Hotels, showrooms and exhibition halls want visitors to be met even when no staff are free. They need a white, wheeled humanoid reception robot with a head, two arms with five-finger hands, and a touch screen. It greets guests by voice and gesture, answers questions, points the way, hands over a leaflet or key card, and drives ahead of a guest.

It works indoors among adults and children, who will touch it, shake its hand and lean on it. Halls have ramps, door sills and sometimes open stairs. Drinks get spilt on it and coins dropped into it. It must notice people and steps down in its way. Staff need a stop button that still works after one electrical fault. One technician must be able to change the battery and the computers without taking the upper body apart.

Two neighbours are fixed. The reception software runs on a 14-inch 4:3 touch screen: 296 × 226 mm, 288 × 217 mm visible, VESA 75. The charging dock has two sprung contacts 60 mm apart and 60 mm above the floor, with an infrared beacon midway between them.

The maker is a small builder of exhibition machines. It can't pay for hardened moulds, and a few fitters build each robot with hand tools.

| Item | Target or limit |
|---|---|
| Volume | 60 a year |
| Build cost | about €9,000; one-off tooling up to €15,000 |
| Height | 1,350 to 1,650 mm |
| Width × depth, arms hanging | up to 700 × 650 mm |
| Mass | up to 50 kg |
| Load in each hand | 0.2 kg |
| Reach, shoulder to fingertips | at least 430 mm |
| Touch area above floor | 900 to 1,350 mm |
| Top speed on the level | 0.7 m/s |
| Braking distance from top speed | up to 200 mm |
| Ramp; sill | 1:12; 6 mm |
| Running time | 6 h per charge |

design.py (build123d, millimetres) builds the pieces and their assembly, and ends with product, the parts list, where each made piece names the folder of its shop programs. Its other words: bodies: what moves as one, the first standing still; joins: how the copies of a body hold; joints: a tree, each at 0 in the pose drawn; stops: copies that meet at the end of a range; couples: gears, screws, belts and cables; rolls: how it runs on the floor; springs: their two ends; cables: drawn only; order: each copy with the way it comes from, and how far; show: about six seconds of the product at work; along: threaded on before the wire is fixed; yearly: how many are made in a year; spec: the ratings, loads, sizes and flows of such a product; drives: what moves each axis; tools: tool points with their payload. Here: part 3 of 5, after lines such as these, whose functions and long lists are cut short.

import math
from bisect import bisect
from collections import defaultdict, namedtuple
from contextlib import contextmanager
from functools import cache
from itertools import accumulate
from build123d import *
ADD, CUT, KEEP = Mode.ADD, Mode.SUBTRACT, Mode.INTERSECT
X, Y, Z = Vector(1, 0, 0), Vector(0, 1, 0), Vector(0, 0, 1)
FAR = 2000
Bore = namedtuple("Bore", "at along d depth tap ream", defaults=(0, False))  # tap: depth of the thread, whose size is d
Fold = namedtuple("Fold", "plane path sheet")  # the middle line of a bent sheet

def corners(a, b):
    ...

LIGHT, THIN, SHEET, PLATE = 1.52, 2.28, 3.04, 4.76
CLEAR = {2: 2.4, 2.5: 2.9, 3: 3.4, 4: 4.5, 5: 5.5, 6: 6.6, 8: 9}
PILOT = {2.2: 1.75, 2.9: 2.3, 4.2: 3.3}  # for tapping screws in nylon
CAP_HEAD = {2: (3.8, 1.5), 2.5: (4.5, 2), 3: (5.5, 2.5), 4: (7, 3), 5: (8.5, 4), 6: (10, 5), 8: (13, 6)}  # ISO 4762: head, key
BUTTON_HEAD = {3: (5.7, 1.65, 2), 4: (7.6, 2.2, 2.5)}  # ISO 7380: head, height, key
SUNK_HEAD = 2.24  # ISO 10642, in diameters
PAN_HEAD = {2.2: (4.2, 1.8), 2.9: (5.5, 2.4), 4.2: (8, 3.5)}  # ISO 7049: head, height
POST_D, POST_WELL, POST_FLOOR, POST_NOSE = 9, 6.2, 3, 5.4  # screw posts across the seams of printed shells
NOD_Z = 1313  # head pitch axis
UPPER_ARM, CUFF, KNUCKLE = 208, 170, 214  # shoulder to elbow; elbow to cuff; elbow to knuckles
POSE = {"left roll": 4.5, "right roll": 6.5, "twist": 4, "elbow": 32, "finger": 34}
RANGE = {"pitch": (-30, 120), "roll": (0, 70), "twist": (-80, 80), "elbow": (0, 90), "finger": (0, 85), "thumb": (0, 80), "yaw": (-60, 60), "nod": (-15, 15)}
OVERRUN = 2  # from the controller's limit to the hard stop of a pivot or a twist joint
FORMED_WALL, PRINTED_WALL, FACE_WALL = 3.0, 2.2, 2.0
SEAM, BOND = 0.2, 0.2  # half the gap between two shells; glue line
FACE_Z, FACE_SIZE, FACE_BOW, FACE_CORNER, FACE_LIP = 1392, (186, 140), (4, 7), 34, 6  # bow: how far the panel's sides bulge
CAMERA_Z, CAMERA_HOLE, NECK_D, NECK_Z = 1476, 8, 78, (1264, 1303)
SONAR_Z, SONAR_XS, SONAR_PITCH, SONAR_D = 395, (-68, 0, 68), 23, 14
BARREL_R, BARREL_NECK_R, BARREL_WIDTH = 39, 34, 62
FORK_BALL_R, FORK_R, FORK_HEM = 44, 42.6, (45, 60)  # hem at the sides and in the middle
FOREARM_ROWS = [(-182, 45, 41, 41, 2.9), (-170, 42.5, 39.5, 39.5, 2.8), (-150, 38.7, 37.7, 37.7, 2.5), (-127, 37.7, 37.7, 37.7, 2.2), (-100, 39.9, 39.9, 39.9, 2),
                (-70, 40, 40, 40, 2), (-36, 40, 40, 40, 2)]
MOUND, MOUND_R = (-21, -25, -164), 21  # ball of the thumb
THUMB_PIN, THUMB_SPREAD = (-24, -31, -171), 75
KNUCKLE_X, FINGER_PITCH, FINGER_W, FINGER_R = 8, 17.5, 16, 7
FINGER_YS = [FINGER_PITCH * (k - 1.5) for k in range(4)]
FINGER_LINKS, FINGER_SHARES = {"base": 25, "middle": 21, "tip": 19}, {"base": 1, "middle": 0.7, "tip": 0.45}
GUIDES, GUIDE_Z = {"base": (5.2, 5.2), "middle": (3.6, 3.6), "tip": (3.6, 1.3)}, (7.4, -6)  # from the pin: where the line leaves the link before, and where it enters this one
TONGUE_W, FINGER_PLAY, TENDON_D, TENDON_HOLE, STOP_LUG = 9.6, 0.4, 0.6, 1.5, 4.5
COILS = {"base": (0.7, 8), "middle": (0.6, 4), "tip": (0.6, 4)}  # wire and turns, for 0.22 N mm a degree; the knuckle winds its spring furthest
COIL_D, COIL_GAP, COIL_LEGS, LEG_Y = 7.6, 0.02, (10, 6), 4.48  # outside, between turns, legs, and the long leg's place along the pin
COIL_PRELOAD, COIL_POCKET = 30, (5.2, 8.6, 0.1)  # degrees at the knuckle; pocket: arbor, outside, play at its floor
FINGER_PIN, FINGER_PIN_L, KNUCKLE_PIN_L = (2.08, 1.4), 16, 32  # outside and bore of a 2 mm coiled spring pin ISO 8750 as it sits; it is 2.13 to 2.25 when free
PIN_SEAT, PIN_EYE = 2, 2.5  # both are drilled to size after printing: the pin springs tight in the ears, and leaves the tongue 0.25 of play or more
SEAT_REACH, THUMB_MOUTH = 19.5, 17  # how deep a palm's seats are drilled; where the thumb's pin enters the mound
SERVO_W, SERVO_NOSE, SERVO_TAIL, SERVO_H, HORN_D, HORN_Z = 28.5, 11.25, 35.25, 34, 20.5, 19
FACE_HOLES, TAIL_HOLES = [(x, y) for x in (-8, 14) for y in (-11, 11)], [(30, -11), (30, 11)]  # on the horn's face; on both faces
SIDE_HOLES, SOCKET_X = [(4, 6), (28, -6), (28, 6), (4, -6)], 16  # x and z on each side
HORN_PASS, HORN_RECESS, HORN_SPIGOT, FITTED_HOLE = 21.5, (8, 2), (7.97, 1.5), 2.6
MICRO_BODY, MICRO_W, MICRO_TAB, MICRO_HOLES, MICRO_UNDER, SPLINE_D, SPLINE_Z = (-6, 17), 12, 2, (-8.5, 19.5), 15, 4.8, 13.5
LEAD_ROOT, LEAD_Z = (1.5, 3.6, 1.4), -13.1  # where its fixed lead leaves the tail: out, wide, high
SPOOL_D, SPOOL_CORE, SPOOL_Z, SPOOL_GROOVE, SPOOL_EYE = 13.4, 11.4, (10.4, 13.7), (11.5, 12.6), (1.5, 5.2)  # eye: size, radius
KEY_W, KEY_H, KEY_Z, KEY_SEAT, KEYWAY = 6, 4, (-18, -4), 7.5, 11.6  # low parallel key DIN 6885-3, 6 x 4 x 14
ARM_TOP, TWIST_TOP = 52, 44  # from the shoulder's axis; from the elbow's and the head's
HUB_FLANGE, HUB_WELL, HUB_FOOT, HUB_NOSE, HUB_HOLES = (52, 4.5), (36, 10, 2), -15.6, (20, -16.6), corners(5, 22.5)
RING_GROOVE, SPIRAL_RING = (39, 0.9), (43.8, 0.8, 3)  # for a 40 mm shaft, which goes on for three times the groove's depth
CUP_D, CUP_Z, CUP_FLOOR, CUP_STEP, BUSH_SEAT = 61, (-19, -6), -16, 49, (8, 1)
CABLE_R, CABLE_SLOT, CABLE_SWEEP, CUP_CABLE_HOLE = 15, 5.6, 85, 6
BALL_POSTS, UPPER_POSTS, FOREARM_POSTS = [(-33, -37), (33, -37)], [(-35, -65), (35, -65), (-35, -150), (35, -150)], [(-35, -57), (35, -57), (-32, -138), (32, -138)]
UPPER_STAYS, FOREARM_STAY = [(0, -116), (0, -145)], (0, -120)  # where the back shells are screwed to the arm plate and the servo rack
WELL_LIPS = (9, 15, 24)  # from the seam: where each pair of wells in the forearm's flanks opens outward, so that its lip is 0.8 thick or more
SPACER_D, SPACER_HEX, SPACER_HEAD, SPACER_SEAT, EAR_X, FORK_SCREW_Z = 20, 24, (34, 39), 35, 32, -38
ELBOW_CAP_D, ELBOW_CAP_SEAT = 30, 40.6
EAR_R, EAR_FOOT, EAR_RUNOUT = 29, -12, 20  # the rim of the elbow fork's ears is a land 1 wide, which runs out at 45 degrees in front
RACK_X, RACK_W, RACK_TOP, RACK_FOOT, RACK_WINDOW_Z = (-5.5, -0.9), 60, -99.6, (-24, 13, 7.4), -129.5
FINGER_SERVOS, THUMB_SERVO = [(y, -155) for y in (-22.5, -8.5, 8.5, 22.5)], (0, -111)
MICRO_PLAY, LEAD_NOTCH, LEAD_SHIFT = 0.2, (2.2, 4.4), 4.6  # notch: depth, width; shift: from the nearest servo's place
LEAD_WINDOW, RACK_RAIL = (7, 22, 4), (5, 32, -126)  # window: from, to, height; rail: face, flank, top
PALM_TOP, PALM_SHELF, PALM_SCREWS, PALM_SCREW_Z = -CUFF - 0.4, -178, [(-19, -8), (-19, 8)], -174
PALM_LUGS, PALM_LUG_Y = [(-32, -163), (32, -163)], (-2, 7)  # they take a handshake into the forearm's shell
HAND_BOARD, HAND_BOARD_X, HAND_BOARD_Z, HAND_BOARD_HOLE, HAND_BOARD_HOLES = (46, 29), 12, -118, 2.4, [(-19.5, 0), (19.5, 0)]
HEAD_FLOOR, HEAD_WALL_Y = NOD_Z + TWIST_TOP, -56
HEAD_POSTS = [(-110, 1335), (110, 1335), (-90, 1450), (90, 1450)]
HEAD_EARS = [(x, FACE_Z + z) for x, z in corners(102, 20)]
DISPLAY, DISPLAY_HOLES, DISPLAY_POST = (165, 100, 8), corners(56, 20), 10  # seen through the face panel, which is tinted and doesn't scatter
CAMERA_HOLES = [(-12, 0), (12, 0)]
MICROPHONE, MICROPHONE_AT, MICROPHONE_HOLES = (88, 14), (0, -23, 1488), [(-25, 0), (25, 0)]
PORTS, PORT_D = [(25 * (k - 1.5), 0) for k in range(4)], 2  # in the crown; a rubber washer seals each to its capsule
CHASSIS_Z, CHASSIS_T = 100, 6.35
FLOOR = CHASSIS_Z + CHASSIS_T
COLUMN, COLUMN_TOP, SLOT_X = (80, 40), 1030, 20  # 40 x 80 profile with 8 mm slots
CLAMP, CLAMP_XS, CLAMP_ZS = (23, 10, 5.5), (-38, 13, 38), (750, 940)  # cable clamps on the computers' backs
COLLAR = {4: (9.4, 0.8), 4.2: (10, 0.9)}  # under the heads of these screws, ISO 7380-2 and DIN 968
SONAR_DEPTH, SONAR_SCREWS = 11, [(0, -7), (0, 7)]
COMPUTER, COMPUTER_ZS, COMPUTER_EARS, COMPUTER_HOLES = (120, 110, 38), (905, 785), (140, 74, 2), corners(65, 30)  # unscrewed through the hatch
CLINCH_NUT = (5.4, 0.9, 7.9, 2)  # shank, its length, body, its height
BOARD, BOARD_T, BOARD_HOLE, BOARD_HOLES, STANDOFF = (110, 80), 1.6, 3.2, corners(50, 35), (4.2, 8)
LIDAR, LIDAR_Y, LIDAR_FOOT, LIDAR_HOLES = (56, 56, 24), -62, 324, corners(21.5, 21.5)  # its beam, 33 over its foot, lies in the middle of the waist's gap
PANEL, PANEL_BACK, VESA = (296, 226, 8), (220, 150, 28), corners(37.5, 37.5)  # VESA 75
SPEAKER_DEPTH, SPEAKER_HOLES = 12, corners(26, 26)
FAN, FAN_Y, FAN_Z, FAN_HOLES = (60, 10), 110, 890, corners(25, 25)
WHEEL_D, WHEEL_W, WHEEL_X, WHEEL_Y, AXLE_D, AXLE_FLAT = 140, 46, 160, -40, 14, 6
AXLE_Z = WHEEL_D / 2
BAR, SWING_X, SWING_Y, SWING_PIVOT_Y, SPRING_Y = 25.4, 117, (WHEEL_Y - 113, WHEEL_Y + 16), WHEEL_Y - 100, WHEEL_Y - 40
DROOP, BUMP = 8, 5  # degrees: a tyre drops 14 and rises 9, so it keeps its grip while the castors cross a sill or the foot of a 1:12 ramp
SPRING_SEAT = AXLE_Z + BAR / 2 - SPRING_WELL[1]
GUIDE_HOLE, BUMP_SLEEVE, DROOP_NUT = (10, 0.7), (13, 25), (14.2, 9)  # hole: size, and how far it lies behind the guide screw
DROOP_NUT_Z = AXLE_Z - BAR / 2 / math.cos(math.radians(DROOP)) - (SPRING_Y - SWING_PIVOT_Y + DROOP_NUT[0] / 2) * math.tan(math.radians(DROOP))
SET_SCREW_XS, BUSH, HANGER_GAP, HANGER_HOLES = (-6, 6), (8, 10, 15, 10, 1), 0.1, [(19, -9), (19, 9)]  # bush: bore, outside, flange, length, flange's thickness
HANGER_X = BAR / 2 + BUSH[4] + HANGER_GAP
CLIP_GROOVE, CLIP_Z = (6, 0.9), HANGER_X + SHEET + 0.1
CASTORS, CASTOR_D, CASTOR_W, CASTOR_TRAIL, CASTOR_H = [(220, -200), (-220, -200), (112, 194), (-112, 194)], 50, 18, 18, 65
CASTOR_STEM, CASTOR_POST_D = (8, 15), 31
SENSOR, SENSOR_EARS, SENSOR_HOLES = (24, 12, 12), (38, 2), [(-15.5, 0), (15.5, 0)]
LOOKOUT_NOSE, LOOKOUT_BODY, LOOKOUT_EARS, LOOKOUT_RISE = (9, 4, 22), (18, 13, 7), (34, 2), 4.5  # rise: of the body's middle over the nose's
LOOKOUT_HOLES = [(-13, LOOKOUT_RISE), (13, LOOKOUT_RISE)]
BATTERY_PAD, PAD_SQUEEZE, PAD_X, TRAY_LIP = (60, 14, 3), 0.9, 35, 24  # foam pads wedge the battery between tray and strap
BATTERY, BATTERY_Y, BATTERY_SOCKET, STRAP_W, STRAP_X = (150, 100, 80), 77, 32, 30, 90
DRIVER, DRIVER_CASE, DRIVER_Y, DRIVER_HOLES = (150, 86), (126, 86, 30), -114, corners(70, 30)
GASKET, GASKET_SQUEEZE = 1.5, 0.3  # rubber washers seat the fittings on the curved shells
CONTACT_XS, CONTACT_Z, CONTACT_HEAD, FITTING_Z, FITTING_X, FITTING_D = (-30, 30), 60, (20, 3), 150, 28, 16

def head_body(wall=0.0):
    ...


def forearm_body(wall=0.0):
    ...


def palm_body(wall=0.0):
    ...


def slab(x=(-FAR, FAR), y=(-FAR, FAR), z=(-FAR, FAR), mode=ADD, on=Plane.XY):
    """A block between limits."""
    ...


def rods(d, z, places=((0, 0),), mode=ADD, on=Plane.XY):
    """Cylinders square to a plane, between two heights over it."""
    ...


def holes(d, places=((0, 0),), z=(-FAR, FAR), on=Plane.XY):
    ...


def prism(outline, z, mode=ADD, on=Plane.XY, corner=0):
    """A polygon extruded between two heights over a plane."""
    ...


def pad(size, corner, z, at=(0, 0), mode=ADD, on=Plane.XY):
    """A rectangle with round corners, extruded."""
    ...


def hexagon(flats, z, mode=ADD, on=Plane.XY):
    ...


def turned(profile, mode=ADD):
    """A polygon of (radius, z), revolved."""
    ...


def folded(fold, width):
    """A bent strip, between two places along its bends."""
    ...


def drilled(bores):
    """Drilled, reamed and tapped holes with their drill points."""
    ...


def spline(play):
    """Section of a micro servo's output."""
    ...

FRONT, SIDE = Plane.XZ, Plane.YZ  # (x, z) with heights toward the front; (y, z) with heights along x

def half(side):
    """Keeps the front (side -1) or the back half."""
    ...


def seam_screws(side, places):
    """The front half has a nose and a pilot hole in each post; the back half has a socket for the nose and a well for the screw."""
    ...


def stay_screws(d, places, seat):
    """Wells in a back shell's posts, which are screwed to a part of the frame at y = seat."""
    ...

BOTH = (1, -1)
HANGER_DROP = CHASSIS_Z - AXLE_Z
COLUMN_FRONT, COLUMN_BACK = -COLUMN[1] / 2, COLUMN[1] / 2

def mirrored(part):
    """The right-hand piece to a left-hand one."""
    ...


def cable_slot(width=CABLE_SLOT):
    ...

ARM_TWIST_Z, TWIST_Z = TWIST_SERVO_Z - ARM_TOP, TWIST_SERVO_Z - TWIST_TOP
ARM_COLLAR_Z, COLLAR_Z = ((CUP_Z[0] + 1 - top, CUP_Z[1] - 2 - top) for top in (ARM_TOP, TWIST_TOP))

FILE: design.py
def make_elbow_cap():
    with BuildPart() as p:
        Sphere(FORK_BALL_R, rotation=(90, 0, 0))
        rods(ELBOW_CAP_D - 0.4, (SPACER_HEAD[1], FORK_BALL_R + 1), mode=KEEP)
        holes(CLEAR[3])
        holes(POST_WELL, z=(ELBOW_CAP_SEAT, FAR))
    return p.part


def make_elbow_fork():
    with BuildPart() as cavity:
        Sphere(BARREL_R + 1)
        rods(2 * (BARREL_NECK_R + 1), (0, 60), on=FRONT)
        slab(y=(-60, 60), z=(EAR_FOOT, 60))
        slab(x=(-EAR_X, EAR_X), mode=KEEP)
    with BuildPart() as p:
        Sphere(FORK_BALL_R)
        rods(2 * FORK_R, (-80, 0))
        with BuildSketch(FRONT):
            with BuildLine():
                hem = ThreePointArc((-FORK_BALL_R, -FORK_HEM[0]), (0, -FORK_HEM[1]), (FORK_BALL_R, -FORK_HEM[0]))
                Polyline(hem @ 1, (FORK_BALL_R, -90), (-FORK_BALL_R, -90), hem @ 0)
            make_face()
        extrude(amount=60, both=True, mode=CUT)
        holes(2 * FOREARM_ROWS[-1][1] + 1.4, z=(-FAR, -TWIST_TOP))
        slab(y=(0, FAR), z=(-FAR, -TWIST_TOP), mode=CUT)  # the forearm's back slides off under it
        add(cavity.part, mode=CUT)
        with BuildSketch(SIDE):
            out = FORK_BALL_R + 1
            Polygon((out, EAR_FOOT), (out, out), (-out, out), (-out, EAR_FOOT - EAR_RUNOUT), (EAR_RUNOUT - out, EAR_FOOT), align=None)
            Circle(EAR_R, mode=CUT)
        extrude(amount=out, both=True, mode=CUT)
        holes(SPACER_D + 0.3, on=SIDE)
        for ear in (Plane((0, 0, 0), x_dir=Z, z_dir=s * X) for s in BOTH):
            hexagon(SPACER_HEX + 0.1, (SPACER_HEAD[0], FAR), CUT, ear)
            holes(ELBOW_CAP_D, z=(SPACER_HEAD[1], FAR), on=ear)
        holes(CLEAR[3], HUB_HOLES, (-FAR, -20))
        holes(POST_WELL, HUB_HOLES, (FORK_SCREW_Z, -20))
        for s in BOTH:
            pad((6.4, 17), 3, (-80, -20), (s * (CABLE_R - 0.5), 11), CUT)
    return p.part


def forearm_half(side):
    with BuildPart() as room:
        add(forearm_body(PRINTED_WALL))
        holes(POST_D, FOREARM_POSTS, on=FRONT)
        slab(z=COLLAR_Z, mode=CUT)
        holes(POST_D, [FOREARM_STAY], (-FAR, -RACK_W / 2), FRONT)
        holes(POST_D, PALM_LUGS, (-FAR, -PALM_LUG_Y[1]), FRONT)
    with BuildPart() as p:
        add(forearm_body())
        slab(y=(side * SEAM, side * FAR), z=(-CUFF, -TWIST_TOP - 0.6), mode=KEEP)
        add(room.part, mode=CUT)
        holes(CUP_D + 0.3, z=(COLLAR_Z[0] - 1.5, 0))
        seam_screws(side, FOREARM_POSTS)
        if side > 0:
            stay_screws(3, [FOREARM_STAY], RACK_W / 2)
            stay_screws(3, PALM_LUGS, PALM_LUG_Y[1])
            for k, (x, z) in enumerate(FOREARM_POSTS + PALM_LUGS):
                slab((x, math.copysign(FAR, x)), (WELL_LIPS[k // 2], FAR), (z - POST_WELL / 2, z + POST_WELL / 2), CUT)
    return p.part

@cache
def make_left_forearm_front():
    with BuildPart() as p:
        add(forearm_half(-1))
        with BuildSketch(Plane(MOUND, x_dir=X, z_dir=-Y)) as notch:
            with BuildLine():
                rim = CenterArc((0, 0), MOUND_R + 0.4, 0, 90)
                Polyline(rim @ 1, (0, -20), (MOUND_R + 0.4, -20), rim @ 0)
            make_face()
        revolve(axis=Axis(MOUND, Z), mode=CUT)
    return p.part


def make_right_forearm_front():
    return mirrored(make_left_forearm_front())


def make_forearm_back():
    return forearm_half(1)


# Each micro servo's z is its output, and its x points to its tail
MICROS = [Plane((RACK_X[1], y, z), x_dir=Z, z_dir=X) for y, z in FINGER_SERVOS] + [Plane((RACK_X[0], *THUMB_SERVO), x_dir=-Z, z_dir=-X)]
FINGER_GATE, THUMB_GATE = FINGER_SERVOS[2][0] - LEAD_SHIFT, THUMB_SERVO[0] + LEAD_SHIFT  # where they go through
RACK_SCREWS = [(x, TWIST_Z + z) for x, z in SIDE_HOLES if z < 0]
HAND_BOARD_ON = Plane((HAND_BOARD_X, 0, HAND_BOARD_Z), x_dir=Y, z_dir=X)


def make_servo_rack():
    """The four finger servos share one opening between two rails; the thumb's has its own."""
    lug, (outer, row) = SERVO_W / 2, FINGER_SERVOS[-1]
    nose, tail, flank = MICRO_BODY[0] - MICRO_PLAY, MICRO_BODY[1] + MICRO_PLAY, MICRO_W / 2 + MICRO_PLAY
    with BuildPart() as p:
        prism([(-RACK_W / 2, PALM_TOP), (RACK_W / 2, PALM_TOP), (RACK_W / 2, -112), (lug + 3, RACK_TOP), (-lug - 3, RACK_TOP), (-RACK_W / 2, -112)], RACK_X, on=SIDE)
        slab((RACK_X[0], 32), (-lug - 3, lug + 3), (RACK_TOP - 3, RACK_TOP))
        for s in BOTH:
            slab((-1, 32), (s * lug, s * (lug + 3)), (RACK_TOP, TWIST_Z - 2.5))
        slab((RACK_FOOT[0], RACK_X[0]), (-RACK_FOOT[1], RACK_FOOT[1]), (PALM_TOP, PALM_TOP + RACK_FOOT[2]))
        rods(6, (RACK_X[0] - HAND_BOARD_X, 0), HAND_BOARD_HOLES, on=HAND_BOARD_ON)
        for s in BOTH:
            rods(8, (s * 18, s * RACK_W / 2), [FOREARM_STAY], on=FRONT)
            holes(PILOT[2.9], [FOREARM_STAY], (s * 22, s * FAR), FRONT)
            slab((RACK_X[0], RACK_RAIL[0]), (s * (outer + flank), s * RACK_RAIL[1]), (PALM_TOP, RACK_RAIL[2]))
        slab(RACK_X, (-outer - flank, outer + flank), (row + nose, row + tail), CUT)
        slab(RACK_X, (-FINGER_GATE - LEAD_NOTCH[1] / 2, FINGER_GATE + LEAD_NOTCH[1] / 2), (row, row + tail + LEAD_NOTCH[0]), CUT)
        slab(RACK_X, (THUMB_SERVO[0] - flank, THUMB_GATE + flank), (THUMB_SERVO[1] - tail, THUMB_SERVO[1] - nose), CUT)
        slab(RACK_X, (THUMB_GATE - LEAD_NOTCH[1] / 2, THUMB_GATE + flank), (THUMB_SERVO[1] - tail - LEAD_NOTCH[0], THUMB_SERVO[1]), CUT)
        for micro in MICROS:
            holes(PILOT[2.2], [(x, 0) for x in MICRO_HOLES], (-5.5, 1), micro)
        for s in BOTH:  # for the leads of the finger servos
            pad((LEAD_WINDOW[1] - LEAD_WINDOW[0], LEAD_WINDOW[2]), 1.5, (-10, 0), (s * sum(LEAD_WINDOW[:2]) / 2, RACK_WINDOW_Z), CUT, SIDE)
        holes(PILOT[2.2], HAND_BOARD_HOLES, (-6, 1), HAND_BOARD_ON)
        holes(CLEAR[2.5], RACK_SCREWS, on=FRONT)
        holes(PILOT[2.9], PALM_SCREWS, (-FAR, PALM_TOP + 10))
    return p.part


def make_hand_board():
    with BuildPart() as p:
        slab((-HAND_BOARD[0] / 2, HAND_BOARD[0] / 2), (-HAND_BOARD[1] / 2, HAND_BOARD[1] / 2), (0, BOARD_T))
        holes(HAND_BOARD_HOLE, HAND_BOARD_HOLES)
    return p.part


SPOOL_BORES = [Bore((SPOOL_EYE[1], 0, SPOOL_Z[1]), -Z, SPOOL_EYE[0], SPOOL_Z[1] - SPOOL_Z[0] + 1)]
SPOOL_SPLINE = spline(0.02)


def make_spool():
    """The line is knotted in the eye; the servo's zero is set where it comes taut."""
    rim, core = SPOOL_D / 2, SPOOL_CORE / 2
    with BuildPart() as p:
        turned([(0, SPOOL_Z[0]), (rim, SPOOL_Z[0]), (rim, SPOOL_GROOVE[0]), (core, SPOOL_GROOVE[0]), (core, SPOOL_GROOVE[1]), (rim, SPOOL_GROOVE[1]), (rim, SPOOL_Z[1]), (0, SPOOL_Z[1])])
        prism(SPOOL_SPLINE, SPOOL_Z, CUT)
        drilled(SPOOL_BORES)
    return p.part


# A finger link turns about y at its origin, points to -z and curls toward -x
KNUCKLE_R, EAR_Y = FINGER_R + FINGER_PLAY, TONGUE_W / 2 + 0.3


def coil_sizes(link):
    """Wire, mean radius, and the short leg's place along the pin."""
    wire, turns = COILS[link]
    return wire, (COIL_D - wire) / 2, LEG_Y - turns * (wire + COIL_GAP)


def knuckle_room(y, on):
    """Room for the neighbouring link to swing in, between two places along the pin."""
    holes(2 * KNUCKLE_R, z=(-y[1], -y[0]), on=Plane(on.location * FRONT.location))
    slab((-2 * KNUCKLE_R, 0), y, (-KNUCKLE_R, KNUCKLE_R), CUT, on)
    slab((0, KNUCKLE_R + 1.4), y, (-STOP_LUG, STOP_LUG), CUT, on)


def leg_seats(sides, on):
    """A spring's long leg bears on the back of such a hole."""
    holes(TENDON_HOLE, [((COIL_D - TENDON_HOLE) / 2, s * LEG_Y) for s in sides], (0, COIL_LEGS[0] + 0.6), on)


def line_hole(start, end, on=Plane.XY):
    """Between two places (x, z) of the line, which bears on the side toward the palm."""
    a, b = (on.from_local_coords((x + (TENDON_HOLE - TENDON_D) / 2, 0, z)) for x, z in (start, end))
    holes(TENDON_HOLE, z=(-0.5, (b - a).length + 0.5), on=Plane(a, z_dir=b - a))


def link_bores(link):
    """The eye in its tongue, and the seat of the next link's pin in its ears."""
    eye, seat = (Bore((0, width / 2, z), -Y, d, width + 0.5) for d, z, width in ((PIN_EYE, 0, TONGUE_W), (PIN_SEAT, -FINGER_LINKS[link], FINGER_W)))
    return [eye] if link == "tip" else [eye, seat]


def finger_link(link, next_link=None):
    length, (before, own) = FINGER_LINKS[link], GUIDES[link]
    reach = length if next_link else length - FINGER_R
    (arbor, pocket, play), (wire, r, short_y) = COIL_POCKET, coil_sizes(link)
    floor, slot = short_y - wire / 2 - play, (-0.7, 0.7)
    with BuildPart() as p:
        pad((2 * FINGER_R, FINGER_W), 3.5, (-length - FINGER_R, FINGER_R))
        with BuildSketch(FRONT):
            with Locations((0, -reach / 2)):
                SlotCenterToCenter(reach, 2 * FINGER_R - 0.1, rotation=90)
        extrude(amount=FINGER_W, both=True, mode=KEEP)
        if not next_link:
            with BuildSketch(SIDE):
                with Locations((0, FINGER_W - length)):
                    RectangleRounded(FINGER_W + 0.1, 2 * FINGER_W + 0.1, 6)
                with Locations((0, 0)):
                    Rectangle(FINGER_W + 0.1, 2 * FINGER_W)
            extrude(amount=FINGER_W, both=True, mode=KEEP)
        for s in BOTH:
            knuckle_room(sorted((s * TONGUE_W / 2, s * FINGER_W)), Plane.XY)
        slab((0, FINGER_R - 0.1), (-TONGUE_W / 2, TONGUE_W / 2), (0, STOP_LUG))  # it stops the straight finger against its spring
        with BuildSketch(FRONT.offset(-floor)):  # for the spring's coil and its short leg
            Circle(pocket / 2)
            with Locations((COIL_D / 2, 0)):
                Rectangle(1, COIL_LEGS[1] + 0.2, align=(Align.MAX, Align.MAX))
            Circle(arbor / 2, mode=CUT)
        extrude(amount=-FINGER_W, mode=CUT)
        with BuildSketch(FRONT.offset(wire - LEG_Y)):  # its long leg sweeps over this
            Rectangle(2 * KNUCKLE_R, KNUCKLE_R, align=(Align.CENTER, Align.MIN))
            Circle(arbor / 2, mode=CUT)
        extrude(amount=-FINGER_W, mode=CUT)
        holes(PIN_EYE, on=FRONT)
        prism([(0.35 - before, GUIDE_Z[0]), (-FINGER_W, GUIDE_Z[0]), (-FINGER_W, GUIDE_Z[1]), (0.35 - own, GUIDE_Z[1])], slot, CUT, FRONT)
        if floor < slot[1]:  # a deep pocket opens into the line's slot, and sheds its powder there
            slab((-FINGER_W, -r), slot, (-2, 2), CUT)
        if next_link:
            socket = Plane.XY.offset(-length)
            line_hole((-own, GUIDE_Z[1]), (-GUIDES[next_link][0], GUIDE_Z[0] - length))
            knuckle_room((-EAR_Y, EAR_Y), socket)
            leg_seats([1], socket)
            holes(PIN_SEAT, [(0, -length)], on=FRONT)
        else:
            line_hole((-own, GUIDE_Z[1]), (-own, -reach))
            holes(3, [(0, -reach)], on=SIDE)  # the line is knotted here
    return p.part


def make_finger_base():
    return finger_link("base", "middle")


def make_finger_middle():
    return finger_link("middle", "tip")


def make_finger_tip():
    return finger_link("tip")


def finger_spring(link):
    before = Plane(Rot(0, -POSE["finger"] * FINGER_SHARES[link], 0))
    wire, r, short_y = coil_sizes(link)
    with BuildPart() as p:
        rods(COIL_D + 0.04, (-LEG_Y - wire / 2 - 0.08, wire / 2 + 0.02 - short_y), on=FRONT)
        holes(2 * r - wire - 0.04, on=FRONT)
        rods(wire, (0, COIL_LEGS[0]), [(r, LEG_Y)], on=before)
        rods(wire, (-COIL_LEGS[1], 0), [(r, short_y)])
    return p.part


def make_base_spring():
    return finger_spring("base")


def make_middle_spring():
    return finger_spring("middle")


def make_tip_spring():
    return finger_spring("tip")


def thumb_socket(side=1):
    """Where the stretched thumb's first link lies."""
    return Plane((side * THUMB_PIN[0], *THUMB_PIN[1:]), x_dir=(-side, -1, 0), z_dir=Z).location * Rot(0, -THUMB_SPREAD, 0)


def palm_bores(side=1):
    """The seats of both knuckle pins and of the thumb's pin, each from the side where its pin goes in."""
    flank, thumb = FINGER_YS[-1] + FINGER_W / 2, Plane(thumb_socket(side))
    return ([Bore((side * KNUCKLE_X, s * flank, -KNUCKLE), -s * Y, PIN_SEAT, SEAT_REACH) for s in BOTH]
            + [Bore(thumb.from_local_coords((0, side * THUMB_MOUTH)), -side * thumb.y_dir, PIN_SEAT, SEAT_REACH)])


@cache
def make_left_palm():
    r, thumb, ear = KNUCKLE_R, Plane(thumb_socket()), EAR_Y
    knuckles, thumb_slot = Plane((KNUCKLE_X, 0, -KNUCKLE)), (-FINGER_W / 2 - FINGER_PLAY, FINGER_W / 2 + FINGER_PLAY)
    with BuildPart() as room:
        add(palm_body(PRINTED_WALL))
        prism([(-5, -150), (-5, -187), (KNUCKLE_X - 6, 2.4 + r - KNUCKLE), (60, 2.4 + r - KNUCKLE), (60, -150)], (-60, 60), KEEP, FRONT)
        slab((PALM_LUGS[1][0] - POST_D / 2, FAR), PALM_LUG_Y, mode=CUT)
    with BuildPart() as mound:
        with Locations(MOUND):
            Sphere(MOUND_R)
        split(bisect_by=Plane((-20, -20, 0), z_dir=(-1, -1, 0)))
        slab((RACK_X[1] - MICRO_UNDER - 1, FAR), (FINGER_SERVOS[0][0] - MICRO_W / 2 - 1, FAR), (-162.5, 0), CUT)
        slab((RACK_X[0] - 1, FAR), mode=CUT)
        slab((-40, -r), thumb_slot, mode=CUT, on=thumb)  # the back of the thumb's slot ends on the palm's shelf
    with BuildPart() as p:
        add(palm_body())
        slab(z=(-FAR, PALM_TOP), mode=KEEP)
        prism([(-60, PALM_SHELF), (-15, PALM_SHELF), (-8, -187), (KNUCKLE_X - r, r - KNUCKLE), (KNUCKLE_X + r, r - KNUCKLE), (KNUCKLE_X + r, -240), (-60, -240)], (-60, 60), CUT, FRONT)
        add(room.part, mode=CUT)
        add(mound.part)
        for x, z in PALM_LUGS:
            slab((x - POST_D / 2, x + POST_D / 2), PALM_LUG_Y, (PALM_TOP, z + POST_D / 2))
        holes(PILOT[2.9], PALM_LUGS, (-PALM_LUG_Y[1] - 1, 1 - PALM_LUG_Y[0]), FRONT)
        slab((-40, r), thumb_slot, (-60, r), CUT, thumb)
        slab((-7, 40), (-2.5, 2.5), (r + 2.5, 15), CUT, thumb)  # way of the thumb's line
        slab((10, 40), (-6, 6), (6, 20), CUT, thumb)
        prism([(-4.5, r + 0.6), (-3.2, r + 1.9), (-1, r + 2.6), (-4.5, r + 2.6)], (-0.7, 0.7), CUT, Plane(thumb.location * FRONT.location))
        slab((0, r + 1.4), (-ear, ear), (-60, 0), CUT, thumb)
        edges = [FINGER_YS[0] - FINGER_W / 2, *(y + s * ear for y in FINGER_YS for s in (-1, 1)), FINGER_YS[-1] + FINGER_W / 2]
        ears = [(knuckles, y) for y in zip(edges[::2], edges[1::2])] + [(thumb, (-FINGER_W / 2 - 1, -ear)), (thumb, (ear, FINGER_W / 2 + 1))]
        for on, y in ears:
            across = Plane(on.location * FRONT.location)
            rods(2 * FINGER_R - 0.1, (-y[1], -y[0]), on=across)
            slab((0.5 - FINGER_R, FINGER_R - 0.5), y, (0, r + 1), on=on)
        lever = GUIDES["base"][0]
        for socket, roof in [(knuckles.shift_origin((KNUCKLE_X, y, -KNUCKLE)), 19) for y in FINGER_YS] + [(thumb, r + 3)]:
            slab((0, r + 1), (-ear, ear), (STOP_LUG, r + 1), on=socket)
            knuckle_room((-ear, ear), socket)
            leg_seats(BOTH, socket)
            line_hole((-lever, GUIDE_Z[0]), (-lever, roof), socket)
        holes(PIN_SEAT, [(KNUCKLE_X, -KNUCKLE)], on=FRONT)
        holes(PIN_SEAT, z=(-25, 25), on=Plane(thumb.location * FRONT.location))
        holes(CLEAR[3], PALM_SCREWS, (-190, PALM_TOP))
        holes(POST_WELL, PALM_SCREWS, (-190, PALM_SCREW_Z))
    return p.part


def make_right_palm():
    return mirrored(make_left_palm())


# ================================================================ Head
HEAD_FRAME = Fold(SIDE, [(14, HEAD_FLOOR + THIN / 2), (HEAD_WALL_Y + THIN / 2, HEAD_FLOOR + THIN / 2), (HEAD_WALL_Y + THIN / 2, CAMERA_Z + 5)], THIN)


def make_head_frame():
    wing = [(34, FACE_Z - 27), (108, FACE_Z - 27), (108, FACE_Z + 27), (50, FACE_Z + 27), (18, CAMERA_Z - 10), (18, CAMERA_Z + 5)]
    with BuildPart() as p:
        folded(HEAD_FRAME, (-34, 34))
        slab(z=(FACE_Z, FAR), mode=CUT)
        prism(wing + [(-x, z) for x, z in wing[::-1]], (-HEAD_WALL_Y - THIN, -HEAD_WALL_Y), on=FRONT)
        pad((60, 30), 6, (0, FAR), (0, FACE_Z + 4), CUT, FRONT)
        holes(5.5, [(0, CAMERA_Z)], on=FRONT)
        holes(CLEAR[3], HEAD_EARS + [(x, FACE_Z + z) for x, z in DISPLAY_HOLES], on=FRONT)
        holes(CLEAR[2.5], [(x, CAMERA_Z + z) for x, z in CAMERA_HOLES], on=FRONT)
        holes(CLEAR[3], [(y, x) for x, y in HUB_HOLES])
    return p.part


def face_prism(grow):
    """The face panel's outline, four bowed sides with round corners, drawn through the front of the head."""
    w, h = FACE_SIZE[0] / 2 + grow, FACE_SIZE[1] / 2 + grow
    with BuildSketch(Plane((0, -40, FACE_Z), x_dir=X, z_dir=-Y)) as outline:
        with BuildLine():
            ends = corners(w - FACE_BOW[0], h - FACE_BOW[1])
            for a, middle, b in zip(ends, ((0, h), (-w, 0), (0, -h), (w, 0)), ends[1:] + ends[:1]):
                ThreePointArc(a, middle, b)
        make_face()
        fillet(outline.vertices(), FACE_CORNER + grow)
    return Solid.extrude(outline.sketch.face(), -Y * 100)


def head_half(side, room):
    with BuildPart() as p:
        add(head_body())
        half(side)
        add(room, mode=CUT)
        with BuildSketch(Plane.XY.offset(NECK_Z[0])):
            SlotOverall(NECK_D + 26, NECK_D + 4, rotation=90)
        extrude(amount=NOD_Z - NECK_Z[0], mode=CUT)
        seam_screws(side, HEAD_POSTS)
    return p.part


CROWN = Plane(MICROPHONE_AT, x_dir=X, z_dir=Z)


def make_head_front():
    with BuildPart() as ledge:
        add(face_prism(4))
        add(head_body(FACE_WALL + 2.4), mode=CUT)
    with BuildPart() as seat:
        add(face_prism(0.5))
        add(head_body(FACE_WALL + 0.1), mode=CUT)
    with BuildPart() as room:
        add(head_body(PRINTED_WALL))
        holes(POST_D, HEAD_POSTS, on=FRONT)
        holes(8, HEAD_EARS, (-HEAD_WALL_Y, FAR), FRONT)
        pad(MICROPHONE, 3, (0, 20), mode=CUT, on=CROWN)
        add(ledge.part, mode=CUT)
    with BuildPart() as p:
        add(head_half(-1, room.part))
        add(face_prism(-FACE_LIP), mode=CUT)
        add(seat.part, mode=CUT)
        holes(CAMERA_HOLE, [(0, CAMERA_Z)], (0, FAR), FRONT)
        holes(PILOT[2.9], HEAD_EARS, (50, 9 - HEAD_WALL_Y), FRONT)
        holes(PORT_D, PORTS, (0, 20), CROWN)
        holes(10.4, PORTS, (-1, GASKET - GASKET_SQUEEZE), CROWN)
        holes(PILOT[2.2], MICROPHONE_HOLES, (-1, 5.6), CROWN)
    return p.part


def make_head_back():
    with BuildPart() as room:
        add(head_body(PRINTED_WALL))
        holes(POST_D, HEAD_POSTS, on=FRONT)
    return head_half(1, room.part)


def make_face_panel():
    with BuildPart() as p:
        add(face_prism(0))
        add(head_body(), mode=KEEP)
        add(head_body(FACE_WALL), mode=CUT)
    return p.part


# ================================================================ Bought parts
def make_cap_screw(d, length):
    head, key = CAP_HEAD[d]
    with BuildPart() as p:
        rods(head, (0, d))
        rods(d, (-length, 0))
        hexagon(key, (0.45 * d, d), CUT)
    return p.part


def make_button_screw(d, length):
    head, high, key = BUTTON_HEAD[d]
    with BuildPart() as p:
        turned([(0, -length), (d / 2, -length), (d / 2, 0), (head / 2, 0), (head / 2, 0.15 * high), (0.45 * head, 0.4 * high), (0.3 * head, high), (0, high)])
        hexagon(key, (0.3 * high, high), CUT)
    return p.part


def make_sunk_screw(d, length):
    head = d * SUNK_HEAD / 2
    with BuildPart() as p:
        turned([(0, -length), (d / 2, -length), (d / 2, d / 2 - head), (head, 0), (0, 0)])
        hexagon(0.6 * d, (-0.45 * d, 0), CUT)
    return p.part


def make_horn_screw():
    with BuildPart() as p:
        turned([(0, -4), (1.25, -4), (1.25, 0), (3.1, 0), (3.1, 0.6), (2.4, 0.6), (1.6, 2), (0, 2)])
        hexagon(1.5, (0.8, 2), CUT)
    return p.part


def make_tapping_screw(d, length):
    head, high = PAN_HEAD[d]
    with BuildPart() as p:
        turned([(0, -length), (0.1 * d, -length), (d / 2, 0.8 * d - length), (d / 2, 0), (head / 2, 0), (head / 2, 0.6 * high), (head / 3, high), (0, high)])
        for size in ((0.25 * d, d), (d, 0.25 * d)):
            pad(size, 0, (0.45 * high, high), mode=CUT)
    return p.part


def collared(screw, d, length):
    """A screw with a collar under its head."""
    across, thick = COLLAR[d]
    with BuildPart() as p:
        with Locations((0, 0, thick)):
            add(screw(d, length + thick))
        rods(across, (0, thick))
    return p.part


def make_hexagon_screw(d, length, flats, high):
    with BuildPart() as p:
        hexagon(flats, (0, high))
        rods(d, (-length, 0))
    return p.part


def make_cable_bush(d):
    r, wall, lip = d / 2, max(d / 16, 0.7), max(d / 12, 0.8)
    with BuildPart() as p:
        turned([(r - wall, -CHASSIS_T), (r - 0.3, -CHASSIS_T), (r, 1 - CHASSIS_T), (r, 0), (r + lip, 0), (r + lip, 1), (r, 1), (r - wall, 0.3)])
    return p.part


def make_edge_strip():
    """Lines the cable slot of a twist hub."""
    with BuildPart() as p:
        extrude(cable_slot(CABLE_SLOT - 0.1), 3, dir=-Z)
        extrude(cable_slot(CABLE_SLOT - 1.3), 3, dir=-Z, mode=CUT)
    return p.part


def make_cable_clamp():
    with BuildPart() as p:
        pad(CLAMP[:2], 1, (0, CLAMP[2]))
        slab((2 - CLAMP[0] / 2, CLAMP[0] / 2 - 2), z=(1.1, CLAMP[2] - 1.1), mode=CUT)
    return p.part


def make_battery_pad():
    with BuildPart() as p:
        pad(BATTERY_PAD[:2], 2, (0, BATTERY_PAD[2]))
    return p.part


def make_set_screw():
    with BuildPart() as p:
        rods(6, (-6, 0))
        hexagon(3, (-2.3, 0), CUT)
    return p.part


def make_nut(d, flats, high):
    with BuildPart() as p:
        hexagon(flats, (0, high))
        turned([(d / 2, 0), (flats / 2, 0), (0.6 * flats, 0.06 * flats), (0.6 * flats, high - 0.06 * flats), (flats / 2, high), (d / 2, high)], KEEP)
    return p.part


def make_droop_nut():
    with BuildPart() as p:
        add(make_nut(6, 10, DROOP_NUT[1]))
        add(make_ring(6, DROOP_NUT[0], (0, 1.5)))
    return p.part


def make_clinch_nut():
    with BuildPart() as p:
        rods(CLINCH_NUT[0], (-CLINCH_NUT[1], 0))
        rods(CLINCH_NUT[2], (0, CLINCH_NUT[3]))
        holes(4)
    return p.part


def make_ring(bore, outside, z):
    with BuildPart() as p:
        rods(outside, z)
        holes(bore)
    return p.part


def make_bearing_ring(bearing, outer):
    bore, outside, width = bearing
    race = bore + 0.35 * (outside - bore)
    with BuildPart() as p:
        add(make_ring(race + 0.2, outside, (0, width)) if outer else make_ring(bore, race, (0, width)))
        chamfer(p.edges().filter_by(GeomType.CIRCLE).group_by(SortBy.RADIUS)[-1 if outer else 0], 0.3)
    return p.part


def make_clip():
    with BuildPart() as p:
        add(make_ring(CLIP_GROOVE[0], 12, (0, 0.7)))
        prism([(0, 2.6), (8, 2.6), (8, -2.6), (0, -2.6)], (-1, 2), CUT)
    return p.part


def make_bush():
    bore, outside, flange, length, thick = BUSH
    with BuildPart() as p:
        turned([(bore / 2 + 0.02, thick), (flange / 2, thick), (flange / 2, 0), (outside / 2, 0), (outside / 2, thick - length), (bore / 2 + 0.02, thick - length)])
    return p.part


def make_key():
    with BuildPart() as p:
        with BuildSketch(SIDE.offset(KEY_SEAT)):
            with Locations((0, sum(KEY_Z) / 2)):
                SlotOverall(KEY_Z[1] - KEY_Z[0], KEY_W, rotation=90)
        extrude(amount=KEY_H)
    return p.part


def make_dowel(d, length):
    with BuildPart() as p:
        rods(d, (0, length))
        chamfer(p.edges().filter_by(GeomType.CIRCLE), d / 10)
    return p.part


def make_coiled_pin(length):
    with BuildPart() as p:
        add(make_dowel(FINGER_PIN[0], length))
        holes(FINGER_PIN[1])
    return p.part


def make_spiral_ring():
    """A single turn of flat wire."""
    outside, thickness, gap = SPIRAL_RING
    with BuildPart() as p:
        add(make_ring(RING_GROOVE[0], outside, (-thickness, 0)))
        slab((0, FAR), (-gap / 2, gap / 2), mode=CUT)
    return p.part


def make_slot_nut():
    """Lies under the lips of a slot along y; z = 0 is the profile's face."""
    with BuildPart() as p:
        slab((-6.5, 6.5), (-10, 10), (-9.3, -4.3))
        slab((-3.9, 3.9), (-10, 10), (-4.3, -1.5))
        holes(6)
    return p.part


def make_post(d, flats, length):
    with BuildPart() as p:
        hexagon(flats, (0, length))
        rods(d, (-1.5 * d, 0))
        holes(d, z=(length - 2 * d, FAR))
    return p.part


def make_servo_case(size):
    with BuildPart() as p:
        pad((size.nose + size.tail, size.w), 4, (-size.h / 2, size.h / 2), ((size.tail - size.nose) / 2, 0))
        holes(8.1)
        if size.face_holes:
            holes(2.5, size.face_holes, (size.h / 2 - 5, FAR))
        for s in BOTH:
            holes(size.horn_d + 0.4, z=(s * (size.horn_z - 6.2), s * FAR))
            holes(2.5, TAIL_HOLES, (s * (size.h / 2 - 5), s * FAR))
            holes(size.screw, size.side_holes, (s * (size.w / 2 - size.screw - 2), s * FAR), FRONT)
            slab((SOCKET_X - 6, SOCKET_X + 6), (s * (size.w / 2 - 3), s * FAR), (-2.5, 2.5), CUT)  # keyed bus sockets, four poles at 2.5 mm, 8 A
    return p.part


def make_servo_output(size):
    """Horn and idler."""
    with BuildPart() as p:
        rods(8, (-size.horn_z, size.horn_z))
        for s in BOTH:
            rods(size.horn_d, (s * (size.horn_z - 6), s * size.horn_z))
            holes(HORN_RECESS[0], z=(s * (size.horn_z - HORN_RECESS[1]), s * FAR))
            holes(size.screw, size.horn_taps, (s * (size.horn_z - size.screw - 2), s * FAR))
    return p.part


def make_micro_case():
    with BuildPart() as p:
        slab(MICRO_BODY, (-MICRO_W / 2, MICRO_W / 2), (-MICRO_UNDER, 6))
        slab((MICRO_HOLES[0] - 2, MICRO_HOLES[1] + 2), (-MICRO_W / 2, MICRO_W / 2), (0, MICRO_TAB))
        rods(11.6, (6, 10))
        slab((MICRO_BODY[1], MICRO_BODY[1] + LEAD_ROOT[0]), (-LEAD_ROOT[1] / 2, LEAD_ROOT[1] / 2), (LEAD_Z - LEAD_ROOT[2] / 2, LEAD_Z + LEAD_ROOT[2] / 2))
        holes(SPLINE_D + 0.1, z=(3, FAR))
        holes(2.3, [(x, 0) for x in MICRO_HOLES])
    return p.part


def make_micro_output():
    with BuildPart() as p:
        rods(SPLINE_D + 0.02, (3.1, 10.2))
        prism(spline(0), (10.2, SPLINE_Z))
        holes(2.5, z=(SPLINE_Z - 5, FAR))
    return p.part


AXLE_END = SWING_X - BAR / 2 - 2 - WHEEL_X


def make_hub_stator():
    """Axle and windings; z points outward, and the flat faces -y."""
    with BuildPart() as p:
        rods(AXLE_D - 0.02, (AXLE_END, 18))
        slab(y=(-FAR, -AXLE_FLAT), z=(-FAR, SWING_X + BAR / 2 - WHEEL_X), mode=CUT)
        rods(20, (SWING_X + BAR / 2 - WHEEL_X, -WHEEL_W / 2 - 0.5))
        rods(96, (-13, 13))
        holes(7, z=(-FAR, AXLE_END + 5))
    return p.part


def make_hub_wheel():
    with BuildPart() as p:
        rods(WHEEL_D, (-WHEEL_W / 2, WHEEL_W / 2))
        fillet(p.edges().filter_by(GeomType.CIRCLE), 9)
        holes(97, z=(-13.5, 13.5))
        holes(AXLE_D + 0.1, z=(-FAR, 18.5))
        holes(104, z=(WHEEL_W / 2 - 2, FAR))
    return p.part


def make_castor_plate():
    """The upper race, with its stem and a hexagon for the spanner."""
    with BuildPart() as p:
        rods(CASTOR_STEM[0], (CASTOR_H, CASTOR_H + CASTOR_STEM[1]))
        hexagon(19, (CASTOR_H - 4, CASTOR_H))
        rods(34, (CASTOR_H - 7, CASTOR_H - 4))
        rods(10, (CASTOR_H - 12, CASTOR_H - 7))
        rods(16, (CASTOR_H - 13, CASTOR_H - 11.2))
    return p.part


def make_castor_fork():
    top, inside = CASTOR_H - 7.1, CASTOR_W / 2 + 0.2
    with BuildPart() as p:
        rods(34, (top - 4, top))
        for s in BOTH:
            prism([(-12, top - 3), (12, top - 3), (CASTOR_TRAIL + 7, CASTOR_D / 2 - 6), (CASTOR_TRAIL - 7, CASTOR_D / 2 - 6)], (s * inside, s * (inside + 2)), on=SIDE)
        rods(6, (-inside - 3, inside + 3), [(CASTOR_TRAIL, CASTOR_D / 2)], on=SIDE)
        holes(10.1, z=(top - 5, FAR))
    return p.part


def make_castor_wheel():
    with BuildPart() as p:
        rods(CASTOR_D, (-CASTOR_W / 2, CASTOR_W / 2), [(CASTOR_TRAIL, CASTOR_D / 2)], on=SIDE)
        fillet(p.edges().filter_by(GeomType.CIRCLE), 4)
        holes(6.1, [(CASTOR_TRAIL, CASTOR_D / 2)], on=SIDE)
    return p.part


def make_unit(size, d=0, places=(), sockets=()):
    """A cased unit that stands on z = 0, with tapped holes from below and sockets in its narrow sides at (side, y)."""
    with BuildPart() as p:
        pad(size[:2], 3, (0, size[2]))
        if d:
            holes(d, places, (0, min(2 * d, size[2] - 1)))
        for s, y in sockets:
            slab((s * (size[0] / 2 - 3), s * FAR), (y - 6, y + 6), (size[2] / 2 - 4, size[2] / 2 + 4), CUT)
    return p.part


def make_computer():
    with BuildPart() as p:
        pad(COMPUTER_EARS[:2], 3, (0, COMPUTER_EARS[2]))
        add(make_unit(COMPUTER, sockets=[(s, y) for s in BOTH for y in (-40, -20, 0, 20, 40)]))
        holes(CLEAR[4], COMPUTER_HOLES)
    return p.part


def make_battery():
    with BuildPart() as p:
        slab((-BATTERY[0] / 2, BATTERY[0] / 2), (-BATTERY[1] / 2, BATTERY[1] / 2), (0, BATTERY[2]))
        fillet(p.edges(), 5)
        slab((BATTERY[0] / 2 - 3, FAR), (BATTERY_SOCKET - 8, BATTERY_SOCKET + 8), (BATTERY[2] / 2 - 4.5, BATTERY[2] / 2 + 4.5), CUT)
    return p.part


def make_wheel_driver():
    with BuildPart() as p:
        pad(DRIVER, 3, (0, 3))
        add(make_unit(DRIVER_CASE, sockets=[(s, y) for s in BOTH for y in (-12, 12)]))
        holes(CLEAR[4], DRIVER_HOLES)
    return p.part


def make_drop_sensor():
    """It looks along z, and its lead leaves at the back."""
    with BuildPart() as p:
        pad((SENSOR_EARS[0], SENSOR[1]), 2, (0, SENSOR_EARS[1]))
        pad(SENSOR[:2], 2, (0, SENSOR[2]))
        holes(5, [(s * 4, 0) for s in BOTH], (SENSOR[2] - 1, FAR))
        holes(CLEAR[3], SENSOR_HOLES)
    return p.part


def make_lookout():
    """It looks along z from the window at its origin, and its lead leaves at the back."""
    root, middle = -LOOKOUT_NOSE[2], (0, LOOKOUT_RISE)
    with BuildPart() as p:
        pad(LOOKOUT_NOSE[:2], 1, (root, 0))
        pad((LOOKOUT_EARS[0], LOOKOUT_BODY[1]), 2, (root - LOOKOUT_EARS[1], root), middle)
        pad(LOOKOUT_BODY[:2], 2, (root - LOOKOUT_BODY[2], root), middle)
        holes(CLEAR[3], LOOKOUT_HOLES)
    return p.part


def make_lidar():
    with BuildPart() as p:
        add(make_unit(LIDAR, 3, LIDAR_HOLES, [(1, 0)]))
        rods(52, (24, 42))
    return p.part


def make_sonar():
    """About the shell's tangent plane."""
    with BuildPart() as p:
        pad((42, 20), 1, (-SONAR_DEPTH - BOARD_T, -SONAR_DEPTH))
        rods(SONAR_D, (-SONAR_DEPTH, -1.5), [(s * SONAR_PITCH / 2, 0) for s in BOTH])
        pad((10, 5), 0, (-SONAR_DEPTH - 7, -SONAR_DEPTH - BOARD_T))
        holes(CLEAR[2], SONAR_SCREWS)
    return p.part

def make_speaker():
    with BuildPart() as p:
        pad((64, 64), 8, (-SPEAKER_DEPTH - 2, -SPEAKER_DEPTH))
        turned([(0, -SPEAKER_DEPTH - 26), (16, -SPEAKER_DEPTH - 26), (16, -SPEAKER_DEPTH - 14), (27, -SPEAKER_DEPTH - 2), (0, -SPEAKER_DEPTH - 2)])
        turned([(0, -SPEAKER_DEPTH), (25, -SPEAKER_DEPTH), (8, -SPEAKER_DEPTH - 8), (0, -SPEAKER_DEPTH - 6)], CUT)
        holes(CLEAR[2], SPEAKER_HOLES)
    return p.part


def make_screen():
    with BuildPart() as p:
        pad(PANEL[:2], 3, (-PANEL[2], 0))
        pad(PANEL_BACK[:2], 6, (-PANEL_BACK[2], -PANEL[2]))
        holes(4, VESA, (-FAR, 8 - PANEL_BACK[2]))
        for s in BOTH:
            slab((s * 70 - 8, s * 70 + 8), (-FAR, 3 - PANEL_BACK[1] / 2), (-23, -14), CUT)
    return p.part


def make_fan():
    with BuildPart() as p:
        pad((FAN[0], FAN[0]), 4, (0, FAN[1]))
        holes(FAN[0] - 3)
        rods(24, (0, FAN[1]))
        with PolarLocations(20, 7):
            Box(19, 1.2, 7, rotation=(35, 0, 0), align=(Align.CENTER, Align.CENTER, Align.MIN))
        slab(z=(0, FAN[1]), mode=KEEP)
        holes(CLEAR[3], FAN_HOLES)
    return p.part


def make_stop_button():
    with BuildPart() as p:
        turned([(0, -45), (10, -45), (10, -14), (11, -14), (11, 0), (15, 0), (15, 7), (9, 7), (9, 13), (20, 13), (20, 20), (14, 24), (0, 25)])
    return p.part


def make_fitting(middle):
    """A switch, socket or sensor for a 16 mm hole; its middle stands so far out of its rim, or lies in it."""
    with BuildPart() as p:
        turned([(0, -26), (7, -26), (7, -14), (FITTING_D / 2, -14), (FITTING_D / 2, 0), (10.5, 0), (10.5, 2), (0, 2)])
        rods(12, (2, 2 + middle), mode=ADD if middle > 0 else CUT)
    return p.part


def make_microphone_array():
    """Its capsules listen up through its board."""
    with BuildPart() as p:
        pad(MICROPHONE, 3, (-BOARD_T, 0))
        pad((14, 10), 1, (-5.5, -BOARD_T))
        rods(5, (-3, -BOARD_T), PORTS)
        holes(1, PORTS, (-BOARD_T, 0))
        holes(CLEAR[2], MICROPHONE_HOLES)
    return p.part


def make_camera():
    with BuildPart() as p:
        add(make_unit((32, 9, 6), 2.5, CAMERA_HOLES))
        rods(CAMERA_HOLE - 0.8, (6, 15))
    return p.part


# ================================================================ Where each piece goes, and in which order
# Screws in metal threads, the set screws and the shaft nuts go in with medium threadlocker.
PLACES, BODIES, ORDER = defaultdict(list), defaultdict(list, base=[]), [[]]
JOINS, JOINTS, COUPLES, DRIVES, STOPS, SPRINGS, WHEELS, TOOLS = ([] for _ in range(8))
WORLD = Location()
SIDES = {"left": 1, "right": -1}


def point(frame, at=(0, 0, 0)):
    return [round(v, 4) for v in (frame * Pos(*at)).position]


def heading(frame, way):
    return [round(v, 6) for v in (frame * Pos(*way)).position - frame.position]


def facing(frame, at, z, x=None):
    return frame * Plane(at, x_dir=x, z_dir=z).location


def put(piece, place=WORLD, body="base"):
    PLACES[piece].append(place)
    BODIES[body].append(copy := f"{piece}-{len(PLACES[piece])}")
    return copy


def step(copies, way=None, travel=80):
    ORDER[-1].append({"put": list(copies), **({"from": list(way), "travel": travel} if way else {})})


def fit(piece, place=WORLD, body="base", way=None, travel=80):
    """Places a copy and gives it a step of its own."""
    step([copy := put(piece, place, body)], way, travel)
    return copy


@contextmanager
def aside(name, way, travel):
    """What is built on the bench first and then fitted as one."""
    ORDER.append([])
    yield
    steps = ORDER.pop()
    ORDER[-1].append({"group": name, "steps": steps})
    step(["@" + name], way, travel)


def screws(piece, frame, places, out, body="base", travel=40):
    """Screws, nuts or inserts at places of a frame, all fitted from the same side."""
    copies = [put(piece, facing(frame, at, out), body) for at in places]
    step(copies, heading(frame, out), travel)
    return copies


def level(places, z):
    return [(x, y, z) for x, y in places]


def upright(places, y):
    return [(x, y, z) for x, z in places]


def join(how, piece, *others):
    JOINS.extend([other, piece, how] for other in others)


def hinge(name, on, moves, frame, axis, span=None, at=(0, 0, 0)):
    JOINTS.append({"name": name, "type": "hinge", "on": on, "moves": moves, "at": point(frame, at), "axis": heading(frame, axis), **({"range": list(span)} if span else {})})


def travel_of(kind, pose=None):
    return [end - POSE[pose or kind] for end in RANGE[kind]]


def stopped(span):
    """A range, out to its hard stops."""
    return [span[0] - OVERRUN, span[1] + OVERRUN]


STALL, MICRO_STALL, DUTY, TENDON_EFFICIENCY = {"Large": 14, "Heavy": 7.8, "Light": 4.1}, 0.3, 0.25, 0.8  # N m; the share of it that a servo gives for good


def servo(kind, joint, speed, case, output, way=None, gearing=1):
    """A bus servo that drives a joint; case and output are each (place, body)."""
    parts = [put(f"{kind} servo case", *case), put(f"{kind} servo output", *output)]
    step(parts, way, 60)
    rated, peak = (round(STALL[kind] * share * gearing, 2) for share in (DUTY, 1))
    DRIVES.append({"joint": joint, "by": parts, "rated": rated, "peak": peak, "speed": speed, "brake": False})


def bearing(name, place, inner_body, outer_body, way):
    rings = [put(f"{name} inner ring", place, inner_body), put(f"{name} outer ring", place, outer_body)]
    step(rings, way, 40)
    return rings


def slot_nuts(places, side):
    """Slid down the column's front (side -1) or back from its top; a sprung ball keeps each where it is left."""
    for z in sorted({z for _, z in places}):
        step([put("Slot nut", facing(WORLD, (x, side * COLUMN_BACK, z), side * Y, X)) for x, height in places if height == z], Z, COLUMN_TOP - z + 20)


def inserts(d, host, frame, places, out):
    join("press", host, *screws(f"Insert M{d}", frame, places, out, travel=15))


def shell_inserts(d, host, spots):
    for spot_ in spots:
        inserts(d, host, spot_.location, [(0, 0, -FORMED_WALL - BOND)], Z)


def bushes(d, host, frame, places, out, body="base"):
    join("press", host, *screws(f"Cable bush {d}", frame, places, out, body, 12))


def mount_board(piece, places, deck, frame):
    """On clinched standoffs; the frame lies in the deck's far face."""
    posts = [put("Standoff", frame * Pos(x, y, 0)) for x, y in places]
    step(posts, heading(frame, -Z), 20)
    join("press", deck, *posts)
    fit(piece, frame * Pos(0, 0, STANDOFF[1]), way=heading(frame, Z), travel=50)
    screws("Screw M3x6", frame, level(places, STANDOFF[1] + BOARD_T), Z)


def lay_fitting(piece, gasket, nut, seat, bow):
    """Through a formed shell, with a gasket outside and a nut inside; bow: how far the shell's curve keeps the nut off."""
    screws(gasket, seat.location, [(0, 0, -GASKET_SQUEEZE)], Z)
    screws(piece, seat.location, [(0, 0, GASKET - GASKET_SQUEEZE)], Z, travel=60)
    screws(nut, seat.location, [(0, 0, -FORMED_WALL - bow)], -Z, travel=60)


def lay_wheel(name, s):
    arm, wheel, centre = f"{name} swing arm", f"{name} wheel", Pos(s * SWING_X, WHEEL_Y, AXLE_Z)
    pivot, guide = Pos(s * SWING_X, SWING_PIVOT_Y, AXLE_Z), Pos(s * SWING_X, SPRING_Y, 0)
    for k in BOTH:
        place = pivot * Rot(0, 0, 90 - 90 * k) * Pos(HANGER_X, 0, 0)
        fit("Hanger", place, way=-Z)
        screws("Screw M5x8", place, level(HANGER_HOLES, HANGER_DROP - SHEET), -Z)
    screws("Hexagon screw M6x70", guide, [(0, 0, FLOOR)], Z, travel=80)
    sleeve = fit("Bump sleeve", guide * Pos(0, 0, CHASSIS_Z - BUMP_SLEEVE[1]), way=-Z)
    spring = fit("Spring", guide * Pos(0, 0, SPRING_SEAT), way=-Z)
    with aside(arm, -Z, 150):
        bar = fit("Swing arm", centre, arm)
        for k in BOTH:
            join("press", bar, fit("Bush", facing(pivot, (k * BAR / 2, 0, 0), k * X), arm, k * X, 20))
        hub = facing(WORLD, (s * WHEEL_X, WHEEL_Y, AXLE_Z), s * X, s * Y)
        motor = [put("Hub motor stator", hub, arm), put("Hub motor wheel", hub, wheel)]
        step(motor, s * X, 60)
        screws("Set screw", centre, [(x, 0, -AXLE_FLAT - 6) for x in SET_SCREW_XS], -Z, arm)
    fit("Swing pin", facing(pivot, (0, 0, 0), X), way=-s * X, travel=50)
    step([put("Clip", facing(pivot, (k * (CLIP_Z + 0.1), 0, 0), k * X, Z)) for k in BOTH], -Z, 30)
    nut = screws("Flange nut M6", guide, [(0, 0, DROOP_NUT_Z)], -Z)[0]
    hinge(arm, "base", arm, pivot, X, (-DROOP, BUMP))  # it rises over a sill and drops into a dip
    hinge(wheel, arm, wheel, centre, X, at=(s * (WHEEL_X - SWING_X), 0, 0))
    STOPS.extend([{"joint": arm, "at": BUMP, "between": [bar, sleeve]}, {"joint": arm, "at": -DROOP, "between": [bar, nut]}])
    SPRINGS.append({"copy": spring, "from": ["base", point(guide, (0, 0, CHASSIS_Z))], "to": [arm, point(guide, (0, 0, SPRING_SEAT))]})
    DRIVES.append({"joint": wheel, "by": motor, "rated": 3, "peak": 9, "speed": 573, "brake": False})
    WHEELS.append([wheel, motor[1]])
